Hello,

We sell parts to people who film from small first-person-view drones, and we'd like our own 3-inch ducted quadcopter frame. It's sold bare, about 300 a year. The buyer adds motors, propellers, electronics, cameras and battery, and flies indoors and out, close to people and walls.

Motor axes are 155 mm apart on both diagonals. The frame has to fit a case pocket of 230 x 200 x 70 mm and weigh no more than 150 g. Take-off mass is 500 g and full thrust is 16 N from the four motors together.

It must accept:
- 76.2 mm propellers, with a tip gap of 1 to 2.5 mm
- motors 20 mm across, with four M2 threads on a 9 or 12 mm circle, a shaft clip in the middle, and the propeller seated 13.5 mm above the foot. They come with M2 x 8 screws, which should enter the motor by about 2 mm. The foot can reach 100 °C.
- 36 mm square boards on 20 or 30.5 mm hole patterns, stacked up to 14 mm high
- a video unit of 44 x 37.8 x 14.4 mm, 46 g, with two antennas on 8 mm stems
- a 10 g flight camera, 20 mm wide, with M2 side screws
- a 130 g action camera with the usual two-finger foot: fingers 3 mm thick, 15 mm round ends, M5 thumbscrew and nut
- a 160 g battery on a 15 mm strap.

Owners re-aim both cameras by hand, and swing each antenna through at least 90°. A damaged duct should come off with hand tools, without unsoldering a motor. The frame should survive a 10 cm drop on its nose at take-off mass.

We have a small workshop with milling, turning, sheet cutting and folding, and several kinds of plastic printing. Regular suppliers do moulding, casting, extrusion, stamping, rubber and stock hardware.

Please send us a design.

Regards

## Design

**What the frame has to carry**

At full thrust each motor seat sees 16 / 4 = 4 N. Each kilogram on board then pulls with 16 / 0.5 = 32 N. The battery pulls 0.16 x 32 = 5.1 N, the action camera 4.2 N, the video unit 1.5 N and the flight camera 0.3 N.

Knocks are harsher. A 10 cm drop at 500 g brings 0.5 x 9.81 x 0.1 = 0.49 J. If the nose gives 14 mm, the mean force is 35 N, and I estimate a peak of up to 65 N.

**Fitting four ducts round a nose**

A duct for this propeller is 85 mm across its lip. The diagonal is fixed, but the spacing isn't.

| Choice | Option | Result |
|---|---|---|
| Motor spacing | Square, 109.6 x 109.6 mm | 24.6 mm between left and right ducts; a 20 mm camera between two posts needs 33 mm |
| | **Wide, 123 x 94.3 mm** | 38 mm between left and right ducts, 9.3 mm fore and aft |
| Arms | Separate, bolted on | Replaceable, but each needs an overlap and more screws |
| | **One piece with the lower deck** | No joints; a broken arm costs a whole plate |
| Ducts | One shroud for all four | Needs a tool over 200 mm wide; one crack scraps it all |
| | **Four equal ducts** | One small tool, replaced singly |

The action camera pivots 51.5 mm ahead of centre. The battery balances it at 130 x 51.5 / 160 = 42 mm behind centre, so its pad runs back to the tail.

**How far apart the decks stand**

Boards and video unit stack to 14 + 14.4 = 28.4 mm. Seven stock 5 x 30 mm aluminium spacers, tapped M3, set the decks 30 mm apart. The unit lies 15 mm above the lower deck with 30 − 15 − 14.4 = 0.6 mm of headroom.

**Plates that insulate**

Both plates are phenolic laminate, 3 mm below and 1.5 mm above. Carbon laminate is about six times stiffer and much stronger. Phenolic doesn't conduct, so it can't short a board or shade an antenna, and it mills without conductive dust.

An arm is 9.6 mm wide at the motor axis and about 15 mm where it meets the deck, 44 mm inward. Full thrust gives 6 x 4 x 44 / (15.1 x 3²) = 8 MPa. The limit is a knock: 60 N on one seat gives 117 MPa, about where phenolic breaks.

The thickness also suits the motor screws: 8 − 3 (arm) − 3 (duct hub) = 2 mm in the motor.

In the top plate, the battery on the 54.5 mm span between waist and tail posts bends 17 mm of web. That gives 6 x (5.1 x 54.5 / 4) / (17 x 1.5²) = 11 MPa.

**Ducts that bend before they crack**

Four per frame makes 1,200 a year, enough to carry a small mould.

- Filament printing leaves layers that can split in a knock.
- Powder printing has no tool, but it is slow for 1,200 large rings.
- Moulded PA6 has no layers, is tough, and should bear 100 °C under the motor.

The bore is 80 mm at its throat, so the tip gap is (80 − 76.2) / 2 = 1.9 mm. At the spoke bosses it is 1.1 mm. Three spokes run flat from the hub, then climb at 45° to meet the wall 14.2 mm up. At the blade tip their top is at 15.2 mm, below the propeller's seat at 16.5 mm.

The mould parts at the spokes' ends, and the bore drafts 1° each way from there. The bead and lip need two outside slides, one of which also forms the lead notch. The sprue feeds a web in the hub's centre hole, which is then drilled out to 4.6 mm.

**Things the owner aims by hand**

There are no drives; friction holds every setting.

- **Flight camera:** two brackets grip the nose posts, 0.3 mm tight. I estimate 27 N of grip when new and half later, against 0.3 N. A bare bracket slides 20 mm; a 20 mm high camera leaves about 10 mm.
- **Antennas:** each holder turns under one deck screw, through 100° with the battery off.
- **Action camera:** three fingers take the M5 thumbscrew, and a shallow hexagon holds its nut.

These prints are PA12. TPU would absorb knocks better, but nylon holds an aim better. Because it hardly stretches, every gripping sleeve and tube is slit.

**Pieces and how they are made**

| Piece | Count | Material | Process |
|---|---|---|---|
| Bottom plate, top plate | 1 each | Phenolic laminate | Drilled and milled from sheet |
| Duct | 4 | PA6 | Injection moulded, centre hole drilled |
| Video tray, camera mount | 1 each | PA12 | Nylon powder printing |
| Camera bracket | 2 | PA12 | Nylon powder printing |
| Antenna holder | 1 left, 1 right | PA12 | Nylon powder printing |
| Battery pad | 1 | Self-adhesive foam, 3 mm | Laser-cut |
| Landing pad | 4 | Self-adhesive foam, 3 mm | Laser-cut |
| Standoff | 7 | Aluminium 6061-T6 | Bought |
| M3 x 8 and M3 x 10 button screws | 10 and 4 | Steel, locking patch | Bought |

At 300 a year the plates and small prints don't justify tools. The screws engage 4.9 to 6.5 mm in threads 8 mm deep.

**Leads and plugs**

Motor leads lie on the arm and pass a notch 32 mm wide and 12 mm high in the duct. The tray is open over the boards and at both ends, and an arch in each rail passes the USB plug.

**Assembly and repair**

1. Stick on the landing pads and screw the standoffs on from below.
2. Push on the tray, then the camera brackets.
3. Set the ducts on the arms. The motor screws clamp them later.
4. Add the top plate, camera mount and antenna holders, drive seven screws, and stick on the battery pad.

Seven screws open the top for the electronics. To change a duct, take off the propeller and four motor screws, and any antenna or action camera that overhangs it. The motor passes down between two spokes with its leads still soldered, if they have some slack.

**Check against the brief**

- **Motor diagonals 155 mm:** met.
- **Pocket 230 x 200 x 70 mm:** met, at 208 x 179 x 61 mm.
- **150 g:** to be weighed. I planned for 127 g, and the pieces add up to about 134 g, of which the ducts are 4 x 13.5 cm³ x 1.13 = 61 g. The larger top plate, thicker battery pad and new antenna pivots named below must fit in the 150 − 134 = 16 g left.
- **Take-off at 500 g:** missed with everything on board. Frame, battery, cameras and video unit make 134 + 160 + 130 + 10 + 46 = 480 g, and four motors, propellers and boards weigh more than the other 20 g. The customer must name a higher mass or leave something off; at a higher mass the nose drop needs a new sum.
- **Tip gap 1 to 2.5 mm:** met along the wall at rest, 1.9 to 2.0 mm. Not shown at the bosses: play in the screw slots takes (2.2 − 2) / 2 = 0.1 mm off their 1.1 mm, and the moulded bore varies too. The bosses must be lower.
- **Motor screws entering by 2 mm:** met.
- **Motor pattern and shaft clip:** met, with slots for 9 to 12 mm circles and a 4.6 mm hole.
- **100 °C at the motor's foot:** to be tested; the clamped hub may creep.
- **Video unit:** to be tested. It has 0.3 mm of play at each end and 0.6 mm of headroom. A shelf 0.5 mm higher would leave it 0.1 mm, less than a print may vary; this one still leaves 15 − 14 = 1 mm over the boards.
- **Flight camera and action camera foot:** met, with 20.4 mm between brackets and 3.2 mm gaps.
- **Antenna stems:** to be tested. The ribs on a 7.6 mm circle grip well only if the bore prints true.
- **Battery on a 15 mm strap:** missed for now, though the battery fits. The strap goes round the top plate, which is 2.5 mm from the rear ducts. Pulled tight, it may press a wide battery onto the two antenna screws, whose heads lie 0.15 mm below the pad's top. That can damage a cell and start a fire, so the pad must be thick enough to keep the battery off every screw under it; how thick has to be tested, and the battery will sit higher.
- **Boards 14 mm high:** met, with 15 mm under the video unit. Their 36 mm squares pass the tray's 38 mm opening, and the deck has M2 holes 20 mm and M3 holes 30.5 mm apart.
- **Cameras aimed by hand:** met for movement. How firmly the thumbscrew and the M2 screws hold the tilt is to be tested.
- **Antenna swing 90°:** met only with the battery off, at 100°. Missed with it on, since the tube swings inward over the deck and meets the battery's side. The holders must leave the waist posts, which keep plain screws, for pivots of their own further out, toward the gap between front and rear ducts; how far has to be worked out, and the top plate will grow.
- **Duct change without unsoldering:** met, given slack leads.
- **10 cm nose drop:** to be tested. The PA6 may start to yield, and an arm would break if about 60 N came square to its flat face. The blow also lands up to 33 mm above the arm and twists it; that stress has to be worked out first, and the arm widened if it's too high.
- **Close to people and walls:** not shown until the propellers pass the test below.

Weak spots, all still open:

- I estimate that 5 N on a duct's rim closes the tip gap, and damp nylon is softer still. A blade that strikes the wall can break and hit someone. A stiffer ring can't prevent that: stopping the craft from 1 m/s within the 1.9 mm gap takes 0.5 x 0.5 x 1² / 0.0019 = 132 N on average, twice the peak of the nose drop. So our instructions must allow only propellers of unfilled polycarbonate, which bend rather than break. We must still show, with their blades run against the wall behind a screen, that no piece leaves the duct.
- The phenolic arms may ring near 80 Hz, which the flight controller must filter. If arms break or ring too much, the same outlines can be cut from carbon laminate, with the boards insulated.
- A video unit more than about 0.6 mm too high will touch the top plate, so we must ask its maker how much the height varies.

The changes to battery pad, antenna pivots and spoke bosses aren't in the model that follows yet. All three hold up its release, and so do the take-off mass, the arm's twist and the test of the propellers.

design.py (build123d, millimetres) builds the pieces and their assembly, and ends with product, the parts list, where each made piece names the folder of its shop programs. Its other words: bodies: what moves as one, the first standing still; joins: how the copies of a body hold; joints: a tree, each at 0 in the pose drawn; holds_by: the pair that keeps a setting, or hand, or load; flexible: thin and springy; order: each copy with the way it comes from, and how far; show: about six seconds of the product at work; part_of: the larger machine; carries: the load of its use; yearly: how many are made in a year; spec: the ratings, loads, sizes and flows of such a product; turn: leaves its place by turning; tools: tool points with their payload.

FILE: design.py
"""CPRO-X3 HX155: the frame of a 3-inch ducted quadcopter, as it is sold: without motors, propellers and electronics.

The nose points to -y and the craft's left to +x; the origin lies on the floor, midway between the four motor axes.
"""
import math

from build123d import *


# Motor axes
WHEELBASE = 155
MOTOR_X = 61.5
MOTOR_Y = math.sqrt((WHEELBASE / 2) ** 2 - MOTOR_X**2)
ARM_ANGLE = 24  # from the x axis

# Motor face of 11 to 15 size outrunners: four M2 on a circle of 9 or 12, and room for the shaft's clip
MOTOR_PCD_MIN, MOTOR_PCD_MAX, MOTOR_SCREW_ANGLE = 9, 12, 45
SHAFT_HOLE = 4.6
SEAT_D = 17

# Threads and their clearance holes
M2_CLEAR = 2.2
M3, M3_PITCH, M3_CLEAR, M3_HEAD_CLEAR = 3, 0.5, 3.2, 6.1

# Levels
FOOT_T, BOTTOM_T, STANDOFF_L, TOP_T, PAD_T = 3, 3, 30, 1.5, 3
DECK_Z = FOOT_T + BOTTOM_T
ROOF_Z = DECK_Z + STANDOFF_L + TOP_T

# Standoffs, a stock size, by their places on the left side
STANDOFF_D, STANDOFF_CHAMFER = 5, 0.3
THREAD_DEPTH, CORE_DEPTH = 8, 10
NOSE_POST, BAY_POST, WAIST_POST, TAIL_POST = (14, -68.5), (15, -36.5), (17.5, 18), (0, 72.5)

# Edges of the decks: circles (x, y, radius) from the nose to the tail, hollow where the radius is negative
LOBE_R, WAIST_LOBE_R = 4.2, 3.5
NOSE_EDGE = [(0, -71, -8.5), (*NOSE_POST, LOBE_R)]
TAIL_LOBE = (*TAIL_POST, 3.7)
TOP_EDGE = [*NOSE_EDGE, (61, -50, -44), (1, -25, 20), (*WAIST_POST, WAIST_LOBE_R), (22.5, 27, -6), (11.5, 64.5, 5), TAIL_LOBE]
BOTTOM_EDGE = [*NOSE_EDGE, (46, -54, -30), (11, 64.5, 5), TAIL_LOBE]

# Top plate: the corners of its left windows
WINDOWS = [
    [(5, -28.5), (12.5, -22.5), (12.5, -13), (9, -13), (5, -20)],
    [(4, -10.5), (11.5, -5), (12.3, 2), (4, 2)],
    [(5, 31), (12.8, 37.5), (13, 48), (8.7, 48), (5, 42.5)],
    [(4, 51), (11.3, 56), (12, 63), (4, 63)],
]
WINDOW_R = 1.1

# Bottom plate
BELLY_W, BELLY_L = 2 * (WAIST_POST[0] + WAIST_LOBE_R), 56  # the deck between the arms, in one piece with them
ARM_L, ARM_TIP_W, ARM_ROOT_W = 56, 9.6, 16.6
ARM_ROOT_R, ARM_NECK_R = 5, 3
STACK_Y, REAR_STACK_Y = -9, 42.5
STACK_LARGE, STACK_SMALL = 30.5, 20  # board patterns: M3 on 30.5 x 30.5, M2 on 20 x 20

# Duct, for a 76.2 mm (3-inch) propeller
DUCT_BORE, DUCT_H, DUCT_WALL = 80, 33, 1.5
DUCT_DRAFT = 1  # the bore widens both ways from the spokes' ends, where the mould parts
FLARE, FLARE_H, LIP_T, LIP_R = 1.3, 14, 1.2, 0.4
BEAD, BEAD_H = 0.8, 1.2
NOTCH_W, NOTCH_H, NOTCH_R = 32, 12, 2
HUB_T, HUB_FILLET = 3, 2  # a motor's M2 x 8 screws pass arm and hub, and enter it by 2
SPOKES, SPOKE_W, SPOKE_END_W, SPOKE_EDGE_R = 3, 5.4, 4, 0.8
SPOKE_KNEE, SPOKE_KNEE_R, SPOKE_SLOPE = 26.5, 4, 45  # of its middle line
SPOKE_BOSS_D, SPOKE_BOSS_TOP_D, SPOKE_BOSS_H, SPOKE_ROOT_R = 9, 7.2, 0.8, 0.5
THROAT_Z = HUB_T / 2 + (DUCT_BORE / 2 - SPOKE_BOSS_H - SPOKE_KNEE) * math.tan(math.radians(SPOKE_SLOPE))

# Action camera mount; GoPro standard: fingers 3 thick, gaps 3.2, ends 15 across, an M5 thumbscrew
MOUNT_T = 3.6
MOUNT_EDGE = [*NOSE_EDGE, (43, -53.5, -28), (*BAY_POST, LOBE_R), (0, -22.3, -16)]
FINGER_T, FINGER_GAP, FINGER_D, PIVOT_HOLE = 3, 3.2, 15, 5.2
CHEEK_T, FINGER_EDGE_R = 2.4, 0.6
SWELL = [(6, 0), (3, 0.6), (0.8, 2)]  # the base rises to the fingers: distance from them, height
NUT_AF, NUT_DEPTH = 8.2, 1.2  # in the right cheek, keeps the thumbscrew's ISO 4032 M5 nut from turning
PIVOT_Y, PIVOT_H = -51.5, 12

# Antenna holder
TAB_W, TAB_SEAT_T = 8, 1.2
TAB_T = 2.2  # a stiff print needs more than its seat's thickness round the screw's head
TUBE_D, TUBE_BORE, TUBE_L, TUBE_LEAN = 12.8, 8.6, 13.7, 50
TUBE_TAPER_L, TUBE_END_D, TUBE_LIP = 3.3, 10.4, 0.5
TUBE_MOUTH_D, TUBE_MOUTH_L = 10, 3
ANTENNA_D = 8  # the stem of the video unit's antenna
GRIP_D, GRIP_RIBS, GRIP_RIB_W = ANTENNA_D - 0.4, 3, 2  # ribs in the bore pinch the stem
TUBE_SLIT_ANGLE = 40  # outward from the tube's underside: it is slit and springs open like the sleeves
TUBE_FOOT = (9.5, -6.7, 5.8)  # middle of the lower mouth, from the screw
PEDESTAL_W, PEDESTAL_FRONT = 5, -2.5
HOLDER_SPLAY = 31

# Sleeves that grip a standoff
SLEEVE_BORE, SLEEVE_D, LEAD_IN = STANDOFF_D - 0.3, 7.1, 0.4
SLIT_W = 0.8  # a stiff print can't stretch, so each sleeve is slit and springs open

# Flight camera bracket, for a 20 mm camera with M2 side screws
BRACKET_H, BRACKET_Z, BRACKET_SPLAY = 10, 19, 25
BRACKET_AF, BRACKET_CORNER_R = 6.8, 1.2  # its sleeve has six flats
CAMERA_W = 20.4
EAR_T, EAR_HOLE_Y, EAR_ROOT_R = 1.6, 8.5, 1

# Tray for the video unit, which lies over the board stack and close under the top plate; heights are from the deck
VIDEO_L, VIDEO_W, VIDEO_H = 44, 37.8, 14.4  # DJI Air Unit
VIDEO_PLAY, VIDEO_HEADROOM = 0.3, 0.6
VIDEO_BAY_W, VIDEO_BAY_L = VIDEO_W + 2 * VIDEO_PLAY, VIDEO_L + 2 * VIDEO_PLAY
SHELF_Z = STANDOFF_L - VIDEO_H - VIDEO_HEADROOM
TRAY_T, TRAY_CORNER_R = 1.6, 3
RAIL_T, RAIL_H = 2, 5.2
# Boards of 36 x 36 and their screws pass the floor. Over a taller stack the tray stays empty and the unit is taped and tied to the rear deck
BOARD_WINDOW_L = 38
LEAD_WAY_W, LEAD_WAY_L = 24, 48  # for the plugs and leads at both ends
USB_ARCH_W, USB_ARCH_H = 14, 2.6  # passes the flight controller's USB plug
JAW_L, JAW_H, JAW_SQUEEZE = 8, 1.4, 0.5  # a jaw on each rail springs against the unit
WAIST_SLEEVE_Z, WAIST_SLEEVE_H = 10.5, 15
TRAY_LEG_L = STANDOFF_L - 0.3  # the tray stands on the deck, so the unit can't bear on the boards
TRAY_GRIP_L, TRAY_SLIT_W = 1.5, 3  # each sleeve grips only at its top, where it is free to spring open

# Battery pad: its left half, from the tongue to the tail
PAD_EDGE = [(3, -13), (3, 3), (11.3, 4.7), (11.3, 32), (4, 26.5), (4, 41.5), (7.5, 48.7), (14, 48.7), (10.5, 52.7),
            (7.5, 52.7), (3, 48), (3, 64.5), (12.5, 64.5), (12.3, 67.3), (2.5, 72)]
PAD_R, PAD_NOTCH_D = 0.5, 7

# Landing pad under each arm
FOOT_L, FOOT_OUTER_W, FOOT_INNER_W, FOOT_R = 24, 13.5, 15, 1
FOOT_WAIST_L, FOOT_WAIST_W = 7, 10
FOOT_FROM_MOTOR = 31

# Screws: ISO 7380 M3
BUTTON_D, BUTTON_H, BUTTON_RIM, BUTTON_CROWN_D, BUTTON_KEY = 5.7, 1.65, 0.25, 2.8, 2
SOCKET_DEPTH = 1
DECK_SCREW_L, MOUNT_SCREW_L = 8, 10

UP = (Align.CENTER, Align.CENTER, Align.MIN)


def both_sides(*places):
    """Each place on the left, then its twin on the right."""
    return [(side * x, y) for x, y in places for side in ((1, -1) if x else (1,))]


def radius_of(point):
    """A point's distance from the z axis."""
    return math.hypot(point.X, point.Y)


POSTS = both_sides(NOSE_POST, BAY_POST, WAIST_POST, TAIL_POST)
MOUNT_POSTS = both_sides(NOSE_POST, BAY_POST)
NOSE_LEFT, NOSE_RIGHT, WAIST_LEFT, WAIST_RIGHT = both_sides(NOSE_POST, WAIST_POST)
# Front left, front right, rear right, rear left; each seat's own x points outward along its arm
SEATS = [
    Pos(MOTOR_X, -MOTOR_Y) * Rot(Z=-ARM_ANGLE),
    Pos(-MOTOR_X, -MOTOR_Y) * Rot(Z=180 + ARM_ANGLE),
    Pos(-MOTOR_X, MOTOR_Y) * Rot(Z=180 - ARM_ANGLE),
    Pos(MOTOR_X, MOTOR_Y) * Rot(Z=ARM_ANGLE),
]


def lobed_outline(left):
    """A symmetric face whose edge runs round the circles (x, y, radius) of its left side and along their tangents."""
    ring = left + [(-x, y, r) for x, y, r in reversed(left) if x]
    tangents = []
    for (x0, y0, r0), (x1, y1, r1) in zip(ring, ring[1:] + ring[:1]):
        heading = math.atan2(y1 - y0, x1 - x0) - math.asin((r1 - r0) / math.hypot(x1 - x0, y1 - y0))
        outward = Vector(math.sin(heading), -math.cos(heading))
        tangents.append((Vector(x0, y0) + outward * r0, Vector(x1, y1) + outward * r1))
    with BuildSketch() as outline:
        with BuildLine():
            for (start, end), (following, _) in zip(tangents, tangents[1:] + tangents[:1]):
                Line(start, end)
                TangentArc(end, following, tangent=end - start)
        make_face()
    return outline.sketch


def motor_face():
    """The shaft's hole and the four radial slots of a motor seat."""
    with BuildSketch() as face:
        Circle(SHAFT_HOLE / 2)
        with PolarLocations((MOTOR_PCD_MIN + MOTOR_PCD_MAX) / 4, 4, start_angle=MOTOR_SCREW_ANGLE):
            SlotCenterToCenter((MOTOR_PCD_MAX - MOTOR_PCD_MIN) / 2, M2_CLEAR)
    return face.sketch


def arm_outline():
    """One arm, from its round motor seat along -x."""
    with BuildSketch() as arm:
        Polygon((0, -ARM_TIP_W / 2), (0, ARM_TIP_W / 2), (-ARM_L, ARM_ROOT_W / 2), (-ARM_L, -ARM_ROOT_W / 2), align=None)
        Circle(SEAT_D / 2)
        fillet(arm.vertices().filter_by_position(Axis.X, -SEAT_D / 2, -1), ARM_NECK_R)
    return arm.sketch


def make_bottom_plate():
    """The lower deck and its four arms, in one piece."""
    spine, arm, slots = lobed_outline(BOTTOM_EDGE), arm_outline(), motor_face()
    with BuildPart() as plate:
        with BuildSketch() as outline:
            add(spine)
            Rectangle(BELLY_W, BELLY_L)
            with Locations(*SEATS):
                add(arm)
            roots = [v for v in outline.vertices() if abs(v.X) < BELLY_W / 2 + 1 and abs(v.Y) < MOTOR_Y]
            fillet(roots, ARM_ROOT_R)
            with Locations(*SEATS):
                add(slots, mode=Mode.SUBTRACT)
        extrude(amount=BOTTOM_T)
        with Locations(*POSTS):
            Hole(M3_CLEAR / 2)
        with Locations((0, STACK_Y)), GridLocations(STACK_LARGE, STACK_LARGE, 2, 2):
            Hole(M3_CLEAR / 2)
        with Locations((0, STACK_Y), (0, REAR_STACK_Y)), GridLocations(STACK_SMALL, STACK_SMALL, 2, 2):
            Hole(M2_CLEAR / 2)
    return plate.part


def make_top_plate():
    outline = lobed_outline(TOP_EDGE)
    with BuildPart() as plate:
        extrude(outline, TOP_T)
        with BuildSketch() as windows:
            for corners in WINDOWS:
                Polygon(*corners, align=None)
            fillet(windows.vertices(), WINDOW_R)
            mirror(about=Plane.YZ)
        extrude(amount=TOP_T, mode=Mode.SUBTRACT)
        with Locations(*POSTS):
            Hole(M3_CLEAR / 2)
    return plate.part


def spider_solid():
    """The hub of a duct and its spokes, the first along +x: flat from the hub, then up to the wall."""
    end, slope = (DUCT_BORE + DUCT_WALL) / 2, math.radians(SPOKE_SLOPE)
    middle = HUB_T / 2 + (end - SPOKE_KNEE) * math.tan(slope)
    rise, mitre = HUB_T / 2 / math.cos(slope), HUB_T / 2 * math.tan(slope / 2)
    with BuildPart() as spoke:
        with BuildSketch(Plane.XZ) as side:
            Polygon((0, 0), (SPOKE_KNEE + mitre, 0), (end, middle - rise), (end, middle + rise), (SPOKE_KNEE - mitre, HUB_T), (0, HUB_T), align=None)
            fillet(side.vertices().filter_by_position(Axis.X, SPOKE_KNEE - HUB_T, SPOKE_KNEE), SPOKE_KNEE_R - HUB_T / 2)
            fillet(side.vertices().group_by(Axis.Y)[0].sort_by(Axis.X)[-1], SPOKE_KNEE_R + HUB_T / 2)
        extrude(amount=SPOKE_W / 2, both=True)
        with BuildSketch():
            Polygon((0, -SPOKE_W / 2), (end, -SPOKE_END_W / 2), (end, SPOKE_END_W / 2), (0, SPOKE_W / 2), align=None)
        extrude(amount=DUCT_H, mode=Mode.INTERSECT)
    with BuildPart() as spider:
        Cylinder(SEAT_D / 2, HUB_T, align=UP)
        with PolarLocations(0, SPOKES):
            add(spoke.part)
        fillet(spider.edges().filter_by(Axis.Z).filter_by(lambda edge: radius_of(edge.center()) < SEAT_D), HUB_FILLET)
        across = spider.edges().filter_by(GeomType.LINE).filter_by(lambda edge: abs(radius_of(edge @ 0) - radius_of(edge @ 1)) < 0.01)
        fillet(spider.edges() - across, SPOKE_EDGE_R)
    return spider.part


def make_duct():
    """Ring, spokes and hub in one piece; the notch for the motor's leads faces -x."""
    inner, outer, draft = DUCT_BORE / 2, DUCT_BORE / 2 + DUCT_WALL, math.tan(math.radians(DUCT_DRAFT))
    flare_z, lip = DUCT_H - FLARE_H, inner + FLARE
    neck = (inner + (flare_z - THROAT_Z) * draft, flare_z)
    spider, slots = spider_solid(), motor_face()
    with BuildPart() as duct:
        with BuildSketch(Plane.XZ) as wall:
            with BuildLine():
                Polyline(neck, (inner, THROAT_Z), (inner + THROAT_Z * draft, 0),
                         (outer + BEAD, 0), (outer + BEAD, BEAD_H), (outer, BEAD_H + BEAD / 2), (outer, flare_z))
                TangentArc((outer, flare_z), (lip + LIP_T, DUCT_H), tangent=(0, 1))
                Line((lip + LIP_T, DUCT_H), (lip, DUCT_H))
                TangentArc(neck, (lip, DUCT_H), tangent=(draft, 1))
            make_face()
            fillet(wall.vertices().group_by(Axis.Y)[-1], LIP_R)
        revolve(axis=Axis.Z)
        with BuildSketch(Plane.YZ) as notch:
            Rectangle(NOTCH_W, NOTCH_H, align=(Align.CENTER, Align.MIN))
            with Locations((0, -NOTCH_R)):
                Rectangle(NOTCH_W + 4 * NOTCH_R, 2 * NOTCH_R)
            fillet([v for v in notch.vertices() if abs(v.X) < NOTCH_W / 2 + NOTCH_R], NOTCH_R)
        extrude(amount=-DUCT_BORE, mode=Mode.SUBTRACT)
        add(spider)
        with PolarLocations(0, SPOKES), Locations(Location((inner + DUCT_WALL / 4, 0, THROAT_Z), (0, -90, 0))):
            Cone(SPOKE_BOSS_D / 2, SPOKE_BOSS_TOP_D / 2, SPOKE_BOSS_H + DUCT_WALL / 4, align=UP)
        boss_tops = [face for face in duct.faces().filter_by(GeomType.PLANE) if face.inner_wires()]
        fillet([edge for top in boss_tops for edge in top.inner_wires()[0].edges()], SPOKE_ROOT_R)
        extrude(slots, HUB_T, mode=Mode.SUBTRACT)
    return duct.part


def make_standoff():
    """Tapped M3 at both ends."""
    with BuildPart() as standoff:
        Cylinder(STANDOFF_D / 2, STANDOFF_L, align=UP)
        chamfer(standoff.edges().filter_by(GeomType.CIRCLE), STANDOFF_CHAMFER)
        with Locations(*standoff.faces().filter_by(Plane.XY)):
            CounterBoreHole((M3 - M3_PITCH) / 2, M3 / 2, THREAD_DEPTH, CORE_DEPTH)
    return standoff.part


def make_camera_mount():
    """Three fingers for an action camera, on a base that shares the four nose screws."""
    base, width = lobed_outline(MOUNT_EDGE), FINGER_T + 2 * (FINGER_GAP + CHEEK_T)
    swell_z, pivot_z = MOUNT_T + SWELL[-1][1], MOUNT_T + PIVOT_H
    with BuildPart() as mount:
        for distance, height in SWELL:
            with BuildSketch(Plane.XY.offset(MOUNT_T + height)), Locations((0, PIVOT_Y)):
                RectangleRounded(width + 2 * distance, FINGER_D + 2 * distance, distance + FINGER_EDGE_R)
        loft()
        extrude(base, swell_z, mode=Mode.INTERSECT)
        extrude(base, MOUNT_T)
        for x, thickness in [(0, FINGER_T), *[(side * (width - CHEEK_T) / 2, CHEEK_T) for side in (1, -1)]]:
            with BuildSketch(Plane.YZ.offset(x)), Locations((PIVOT_Y, pivot_z)):
                Circle(FINGER_D / 2)
                Rectangle(FINGER_D, PIVOT_H, align=(Align.CENTER, Align.MAX))
                Circle(PIVOT_HOLE / 2, mode=Mode.SUBTRACT)
            extrude(amount=thickness / 2, both=True)
        flanks = mount.faces().filter_by(Plane.YZ).filter_by_position(Axis.Z, swell_z, pivot_z)
        fillet([edge for flank in flanks for edge in flank.outer_wire().edges() if edge.center().Z > swell_z + 1], FINGER_EDGE_R)
        with BuildSketch(Plane.YZ.offset(-width / 2)), Locations((PIVOT_Y, pivot_z)):
            RegularPolygon(NUT_AF / 2, 6, major_radius=False)
        extrude(amount=NUT_DEPTH, mode=Mode.SUBTRACT)
        with Locations(*MOUNT_POSTS):
            Hole(M3_CLEAR / 2)
    return mount.part


def make_left_antenna_holder():
    """A leaning tube that grips the antenna, on a pedestal at the end of a tab that turns under its screw."""
    x, foot_y, foot_z = TUBE_FOOT
    mouth, slit = Plane(TUBE_FOOT).rotated((-TUBE_LEAN, 0, 0)), 90 - TUBE_SLIT_ANGLE
    with BuildPart() as holder:
        with BuildSketch():
            Circle(TAB_W / 2)
            Polygon((0, -TAB_W / 2), (x, PEDESTAL_FRONT), (x, TAB_W / 2), (0, TAB_W / 2), align=None)
        extrude(amount=TAB_T)
        with Locations((0, 0, TAB_T)):
            CounterBoreHole(M3_CLEAR / 2, M3_HEAD_CLEAR / 2, TAB_T - TAB_SEAT_T)
        with BuildSketch(Plane.YZ.offset(x)):
            under_axis = [(y, foot_z + (y - foot_y) / math.tan(math.radians(TUBE_LEAN)) - TUBE_BORE / 2) for y in (TAB_W / 2, PEDESTAL_FRONT)]
            Polygon((PEDESTAL_FRONT, 0), (TAB_W / 2, 0), *under_axis, align=None)
        extrude(amount=PEDESTAL_W / 2, both=True)
        with BuildSketch(Plane(TUBE_FOOT, x_dir=mouth.x_dir, z_dir=-mouth.y_dir)):
            Polygon((0, 0), (TUBE_END_D / 2, 0), (TUBE_D / 2, TUBE_TAPER_L), (TUBE_D / 2, TUBE_L - TUBE_LIP),
                    (TUBE_D / 2 - TUBE_LIP, TUBE_L), (0, TUBE_L), align=None)
        revolve(axis=Axis(TUBE_FOOT, mouth.z_dir))
        with BuildSketch(mouth):
            Circle(TUBE_BORE / 2)
            with PolarLocations(GRIP_D / 2, GRIP_RIBS, start_angle=slit + 180):
                Rectangle(TUBE_BORE - GRIP_D, GRIP_RIB_W, align=(Align.MIN, Align.CENTER), mode=Mode.SUBTRACT)
            with PolarLocations(TUBE_D / 2, 1, start_angle=slit):
                Rectangle(TUBE_D - GRIP_D, SLIT_W)
        extrude(amount=TUBE_L, mode=Mode.SUBTRACT)
        with Locations(mouth.offset(TUBE_L - TUBE_MOUTH_L)):
            Cone(GRIP_D / 2 - LEAD_IN / 2, TUBE_MOUTH_D / 2, TUBE_MOUTH_L, align=UP, mode=Mode.SUBTRACT)
    return holder.part


def make_right_antenna_holder():
    left = make_left_antenna_holder()
    with BuildPart() as holder:
        mirror(left, about=Plane.YZ)
    return holder.part


def make_camera_bracket():
    """A sleeve for a nose standoff, with an ear for the flight camera's side screw; turned over, it fits the right side."""
    cheek = Plane.YZ.offset(CAMERA_W / 2 - NOSE_POST[0])
    with BuildPart() as bracket:
        with BuildSketch() as sleeve:
            RegularPolygon(BRACKET_AF / 2, 6, major_radius=False, rotation=30)
            fillet(sleeve.vertices(), BRACKET_CORNER_R)
        extrude(amount=BRACKET_H / 2, both=True)
        with BuildSketch(cheek):
            Rectangle(EAR_HOLE_Y, BRACKET_H, align=(Align.MIN, Align.CENTER))
            with Locations((EAR_HOLE_Y, 0)):
                Circle(BRACKET_H / 2)
                Circle(M2_CLEAR / 2, mode=Mode.SUBTRACT)
        extrude(amount=EAR_T)
        crook = bracket.edges().filter_by(Axis.Z).sort_by_distance(cheek.offset(EAR_T).origin + (0, BRACKET_AF / 2))[0]
        fillet(crook, EAR_ROOT_R)
        Hole(SLEEVE_BORE / 2)
        chamfer([e for e in bracket.edges().filter_by(GeomType.CIRCLE) if abs(e.radius - SLEEVE_BORE / 2) < 0.01], LEAD_IN)
        Box(SLIT_W, SLEEVE_D, BRACKET_H, align=(Align.MIN, Align.MIN, Align.CENTER), mode=Mode.SUBTRACT)
    return bracket.part


def make_video_tray():
    """A frame on four sleeves, open over the boards; the video unit lies in its corners, between two jaws, shut in by the top plate."""
    floor, wall = SHELF_Z - TRAY_T, VIDEO_BAY_W / 2
    rim, arch, jaw = floor + RAIL_H, floor + USB_ARCH_H, VIDEO_W / 2 - JAW_SQUEEZE
    with BuildPart() as tray:
        with BuildSketch(Plane.XY.offset(floor)) as frame:
            side = [(BAY_POST[0], BAY_POST[1] - SLEEVE_D / 3), (wall + RAIL_T, STACK_Y - VIDEO_BAY_L / 2 - RAIL_T),
                    (wall + RAIL_T, WAIST_POST[1] + SLEEVE_D / 3)]
            Polygon(*side, *[(-x, y) for x, y in reversed(side)], align=None)
            fillet(frame.vertices(), TRAY_CORNER_R)
            with Locations((0, STACK_Y)):
                Rectangle(VIDEO_BAY_W, BOARD_WINDOW_L, mode=Mode.SUBTRACT)
                RectangleRounded(LEAD_WAY_W, LEAD_WAY_L, TRAY_CORNER_R, mode=Mode.SUBTRACT)
        extrude(amount=RAIL_H)
        with BuildSketch(Plane.XY.offset(SHELF_Z)), Locations((0, STACK_Y)):
            Rectangle(VIDEO_BAY_W, VIDEO_BAY_L)
            Rectangle(LEAD_WAY_W, 2 * VIDEO_BAY_L)
        extrude(amount=RAIL_H, mode=Mode.SUBTRACT)
        with BuildSketch(Plane.YZ), Locations((STACK_Y, floor)):
            SlotOverall(USB_ARCH_W + USB_ARCH_H, 2 * USB_ARCH_H)
        extrude(amount=VIDEO_BAY_W, both=True, mode=Mode.SUBTRACT)
        with BuildSketch(Plane.XZ.offset(-STACK_Y)):
            Polygon((jaw, arch), (wall, arch), (wall, rim), (jaw, arch + JAW_H), align=None)
            mirror(about=Plane.YZ)
        extrude(amount=JAW_L / 2, both=True)
        with Locations(*both_sides(BAY_POST)):
            Cylinder(SLEEVE_D / 2, TRAY_LEG_L, align=UP)
        with Locations(*both_sides(WAIST_POST)):
            Cylinder(SLEEVE_D / 2, WAIST_SLEEVE_Z + WAIST_SLEEVE_H, align=UP)
        # Only the inner half of each rear sleeve goes on down to the deck
        with Locations(*both_sides((WAIST_POST[0] + SLEEVE_D / 2, WAIST_POST[1]))):
            Box(SLEEVE_D, SLEEVE_D + 1, WAIST_SLEEVE_Z, align=UP, mode=Mode.SUBTRACT)
        for (x, y), top in ((BAY_POST, TRAY_LEG_L), (WAIST_POST, WAIST_SLEEVE_Z + WAIST_SLEEVE_H)):
            with Locations((0, 0, top - TRAY_GRIP_L - 2 * LEAD_IN)), Locations(*both_sides((x, y))):
                Hole(SLEEVE_BORE / 2)
                # Leg, frame and sleeve pass the standoff freely, up to the band that grips it
                Cylinder(SLEEVE_BORE / 2 + LEAD_IN, top, align=(Align.CENTER, Align.CENTER, Align.MAX), mode=Mode.SUBTRACT)
                Cone(SLEEVE_BORE / 2 + LEAD_IN, SLEEVE_BORE / 2, 2 * LEAD_IN, align=UP, mode=Mode.SUBTRACT)
            with Locations((0, y, SHELF_Z)):
                Box(2 * x, TRAY_SLIT_W, TRAY_LEG_L, align=UP, mode=Mode.SUBTRACT)
    return tray.part


def make_battery_pad():
    with BuildPart() as pad:
        with BuildSketch() as outline:
            Polygon(*PAD_EDGE, *[(-x, y) for x, y in reversed(PAD_EDGE)], align=None)
            with Locations(TAIL_POST):
                Circle(PAD_NOTCH_D / 2, mode=Mode.SUBTRACT)
            fillet(outline.vertices(), PAD_R)
        extrude(amount=PAD_T)
    return pad.part


def make_landing_pad():
    """A waisted foam pad, narrower toward the motor (+x)."""
    side = [(FOOT_L / 2, FOOT_OUTER_W / 2), (FOOT_WAIST_L / 2, FOOT_OUTER_W / 2), (0, FOOT_WAIST_W / 2),
            (-FOOT_WAIST_L / 2, FOOT_INNER_W / 2), (-FOOT_L / 2, FOOT_INNER_W / 2)]
    with BuildPart() as pad:
        with BuildSketch() as outline:
            Polygon(*side, *[(x, -y) for x, y in reversed(side)], align=None)
            fillet(outline.vertices(), FOOT_R)
        extrude(amount=FOOT_T)
    return pad.part


def button_screw(length):
    rim, crown = (BUTTON_D / 2, BUTTON_RIM), (BUTTON_CROWN_D / 2, BUTTON_H)
    with BuildPart() as screw:
        with BuildSketch(Plane.XZ):
            with BuildLine():
                Polyline(crown, (0, BUTTON_H), (0, -length), (M3 / 2, -length), (M3 / 2, 0), (BUTTON_D / 2, 0), rim)
                RadiusArc(rim, crown, -BUTTON_D / 2)
            make_face()
        revolve(axis=Axis.Z)
        with BuildSketch(Plane.XY.offset(BUTTON_H)):
            RegularPolygon(BUTTON_KEY / 2, 6, major_radius=False)
        extrude(amount=-SOCKET_DEPTH, mode=Mode.SUBTRACT)
    return screw.part


def make_deck_screw():
    return button_screw(DECK_SCREW_L)


def make_mount_screw():
    return button_screw(MOUNT_SCREW_L)


if __name__ == "__main__":
    duct, standoff, bracket, foot = make_duct(), make_standoff(), make_camera_bracket(), make_landing_pad()
    deck_screw, mount_screw = make_deck_screw(), make_mount_screw()
    from_below = Pos(Z=FOOT_T) * Rot(X=180)
    assembly = Compound(children=[
        Pos(Z=FOOT_T) * make_bottom_plate(),  # Bottom plate-1
        *[seat * Pos(X=-FOOT_FROM_MOTOR) * foot for seat in SEATS],  # Landing pad
        *[seat * Pos(Z=DECK_Z) * duct for seat in SEATS],  # Duct
        *[Pos(*post, DECK_Z) * standoff for post in POSTS],  # Standoff
        *[Pos(*post) * from_below * deck_screw for post in POSTS],  # Deck screw
        Pos(Z=DECK_Z) * make_video_tray(),  # Video tray-1
        Pos(*NOSE_LEFT, BRACKET_Z + BRACKET_H / 2) * Rot(Z=-BRACKET_SPLAY) * bracket,  # Camera bracket-1
        Pos(*NOSE_RIGHT, BRACKET_Z + BRACKET_H / 2) * Rot(Z=BRACKET_SPLAY) * Rot(Y=180) * bracket,  # Camera bracket-2
        Pos(Z=ROOF_Z - TOP_T) * make_top_plate(),  # Top plate-1
        Pos(Z=ROOF_Z) * make_camera_mount(),  # Camera mount-1
        *[Pos(*post, ROOF_Z + MOUNT_T) * mount_screw for post in MOUNT_POSTS],  # Mount screw
        Pos(*WAIST_LEFT, ROOF_Z) * Rot(Z=-HOLDER_SPLAY) * make_left_antenna_holder(),  # Left antenna holder-1
        Pos(*WAIST_RIGHT, ROOF_Z) * Rot(Z=HOLDER_SPLAY) * make_right_antenna_holder(),  # Right antenna holder-1
        Pos(*WAIST_LEFT, ROOF_Z + TAB_SEAT_T) * deck_screw,  # Deck screw-8
        Pos(*WAIST_RIGHT, ROOF_Z + TAB_SEAT_T) * deck_screw,  # Deck screw-9
        Pos(*TAIL_POST, ROOF_Z) * deck_screw,  # Deck screw-10
        Pos(Z=ROOF_Z) * make_battery_pad(),  # Battery pad-1
    ])


def copies(piece, last, first=1):
    return [f"{piece}-{n}" for n in range(first, last + 1)]


LAMINATE = "phenolic laminate"
NYLON = "PA12"
DUCT_NYLON = "PA6"
ALUMINIUM, FOAM = "aluminium 6061-T6", "foam"
CARBON, BLACK, MATT_BLACK = "#2b2b30 plastic", "#17171b plastic", "#222224 plastic"
ABOVE, BELOW = [0, 0, 1], [0, 0, -1]
STANDOFF_THREADS = [{"male": False, "d": M3, "pitch": M3_PITCH, "from": [0, 0, mouth], "to": [0, 0, end]}
                    for mouth, end in ((0, THREAD_DEPTH), (STANDOFF_L, STANDOFF_L - THREAD_DEPTH))]
BATTERY_KG, ACTION_CAMERA_KG, VIDEO_UNIT_KG, TAKE_OFF_KG = 0.16, 0.13, 0.046, 0.5
THRUST = 16  # newtons from four motors at full throttle
CLIMB = THRUST / TAKE_OFF_KG  # newtons that each kilogram on board then weighs
HOLDER_RANGE = [-12, 88]  # with the screw eased: from the rear duct until the tube dents the battery pad
BRACKET_OUT, BRACKET_IN = 15, 265  # without a camera the ear swings right round, from the front duct to the front duct
BRACKET_LOW, BRACKET_HIGH = DECK_Z - BRACKET_Z, DECK_Z + STANDOFF_L - BRACKET_Z - BRACKET_H  # from deck to deck

product = {
    "name": "CPRO-X3 HX155 3-inch ducted quadcopter frame",
    "yearly": 300,
    "pieces": {
        "Bottom plate": {"folder": "bottom_plate", "material": LAMINATE, "finish": CARBON},
        "Top plate": {"folder": "top_plate", "material": LAMINATE, "finish": CARBON},
        "Duct": {"folder": "duct", "material": DUCT_NYLON, "finish": BLACK},
        "Standoff": {"bought": f"round aluminium spacer {STANDOFF_D} x {STANDOFF_L}, tapped M{M3} at both ends", "material": ALUMINIUM,
                     "finish": "black anodised", "threads": STANDOFF_THREADS},
        "Camera mount": {"folder": "camera_mount", "material": NYLON, "finish": BLACK},
        "Left antenna holder": {"folder": "antenna_holder_left", "material": NYLON, "finish": BLACK},
        "Right antenna holder": {"folder": "antenna_holder_right", "material": NYLON, "finish": BLACK},
        "Camera bracket": {"folder": "camera_bracket", "material": NYLON, "finish": BLACK, "flexible": True},
        "Video tray": {"folder": "video_tray", "material": NYLON, "finish": BLACK, "flexible": True},
        "Battery pad": {"folder": "battery_pad", "material": FOAM, "finish": MATT_BLACK},
        "Landing pad": {"folder": "landing_pad", "material": FOAM, "finish": MATT_BLACK},
        "Deck screw": {"bought": f"ISO7380 M3x{DECK_SCREW_L} with nylon thread lock patch", "finish": "blackened steel"},
        "Mount screw": {"bought": f"ISO7380 M3x{MOUNT_SCREW_L} with nylon thread lock patch", "finish": "blackened steel"},
    },
    "bodies": {
        "frame": ["Bottom plate-1"],
        "left antenna holder": ["Left antenna holder-1"],
        "right antenna holder": ["Right antenna holder-1"],
        "left camera bracket": ["Camera bracket-1"],
        "right camera bracket": ["Camera bracket-2"],
    },
    "joins": [
        ["Battery pad-1", "Top plate-1", "glue"],  # the foam is self-adhesive
        *[[pad, "Bottom plate-1", "glue"] for pad in copies("Landing pad", 4)],
        # In use each hub is clamped between motor and arm by the four screws of the buyer's motor
        *[[duct, "Bottom plate-1", "rests"] for duct in copies("Duct", 4)],
        *[["Video tray-1", post, "clamp"] for post in copies("Standoff", 6, first=3)],
    ],
    "joints": [
        {"name": "left antenna", "type": "hinge", "on": "frame", "moves": "left antenna holder", "at": [*WAIST_LEFT, ROOF_Z], "axis": BELOW,
         "range": HOLDER_RANGE, "holds_by": ["Deck screw-8", "Left antenna holder-1"]},
        {"name": "right antenna", "type": "hinge", "on": "frame", "moves": "right antenna holder", "at": [*WAIST_RIGHT, ROOF_Z], "axis": ABOVE,
         "range": HOLDER_RANGE, "holds_by": ["Deck screw-9", "Right antenna holder-1"]},
        {"name": "left bracket", "type": "turn-slide", "on": "frame", "moves": "left camera bracket", "at": [*NOSE_LEFT, BRACKET_Z], "axis": ABOVE,
         "range": {"slide": [BRACKET_LOW, BRACKET_HIGH], "turn": [-BRACKET_OUT, BRACKET_IN]}, "holds_by": ["Standoff-1", "Camera bracket-1"]},
        {"name": "right bracket", "type": "turn-slide", "on": "frame", "moves": "right camera bracket", "at": [*NOSE_RIGHT, BRACKET_Z], "axis": ABOVE,
         "range": {"slide": [BRACKET_LOW, BRACKET_HIGH], "turn": [-BRACKET_IN, BRACKET_OUT]}, "holds_by": ["Standoff-2", "Camera bracket-2"]},
    ],
    "order": [
        {"put": ["Bottom plate-1"]},
        {"put": copies("Landing pad", 4), "from": BELOW, "travel": 10},
        {"put": copies("Standoff", 7), "from": ABOVE, "travel": 10},
        {"put": copies("Deck screw", 7), "from": BELOW, "travel": 15},
        {"put": ["Video tray-1"], "from": ABOVE, "travel": 35},
        {"put": copies("Camera bracket", 2), "from": ABOVE, "travel": STANDOFF_L},
        {"put": copies("Duct", 4), "from": ABOVE, "travel": 10},
        {"put": ["Top plate-1"], "from": ABOVE, "travel": 35},
        {"put": ["Camera mount-1", "Left antenna holder-1", "Right antenna holder-1"], "from": ABOVE, "travel": 45},
        {"put": copies("Mount screw", 4) + copies("Deck screw", 10, first=8), "from": ABOVE, "travel": 55},
        {"put": ["Battery pad-1"], "from": ABOVE, "travel": 45},
    ],
    "show": [
        {"move": {"left bracket.turn": BRACKET_SPLAY, "right bracket.turn": -BRACKET_SPLAY}, "seconds": 1},
        {"move": {"left bracket.slide": BRACKET_LOW + 1, "right bracket.slide": BRACKET_LOW + 1}, "seconds": 1},
        {"move": {"left bracket.slide": BRACKET_HIGH - 1, "right bracket.slide": BRACKET_HIGH - 1}, "seconds": 1},
        {"move": {"left antenna": 60, "right antenna": 60}, "seconds": 1.5},
        {"move": {"left antenna": 0, "right antenna": 0, "left bracket.slide": 0, "right bracket.slide": 0}, "seconds": 1.5},
    ],
    # No drives and no cables: the buyer fits motors, boards, cameras and battery. The motors' leads pass the ducts' notches.
    "part_of": "FPV quadcopter",
    "tools": [{"on": "Camera mount-1", "at": [0, PIVOT_Y, ROOF_Z + MOUNT_T + PIVOT_H], "payload_kg": ACTION_CAMERA_KG}],
    "carries": [
        {"on": ["Battery pad-1"], "newtons": BATTERY_KG * CLIMB},
        {"on": ["Camera mount-1"], "newtons": ACTION_CAMERA_KG * CLIMB},
        {"on": ["Video tray-1"], "newtons": VIDEO_UNIT_KG * CLIMB},
    ],
    "spec": {
        "grams": 127,
        "mates": [["Bottom plate-1", f"holes {STACK_LARGE}"], ["Bottom plate-1", f"holes {STACK_SMALL}"]],
    },
}
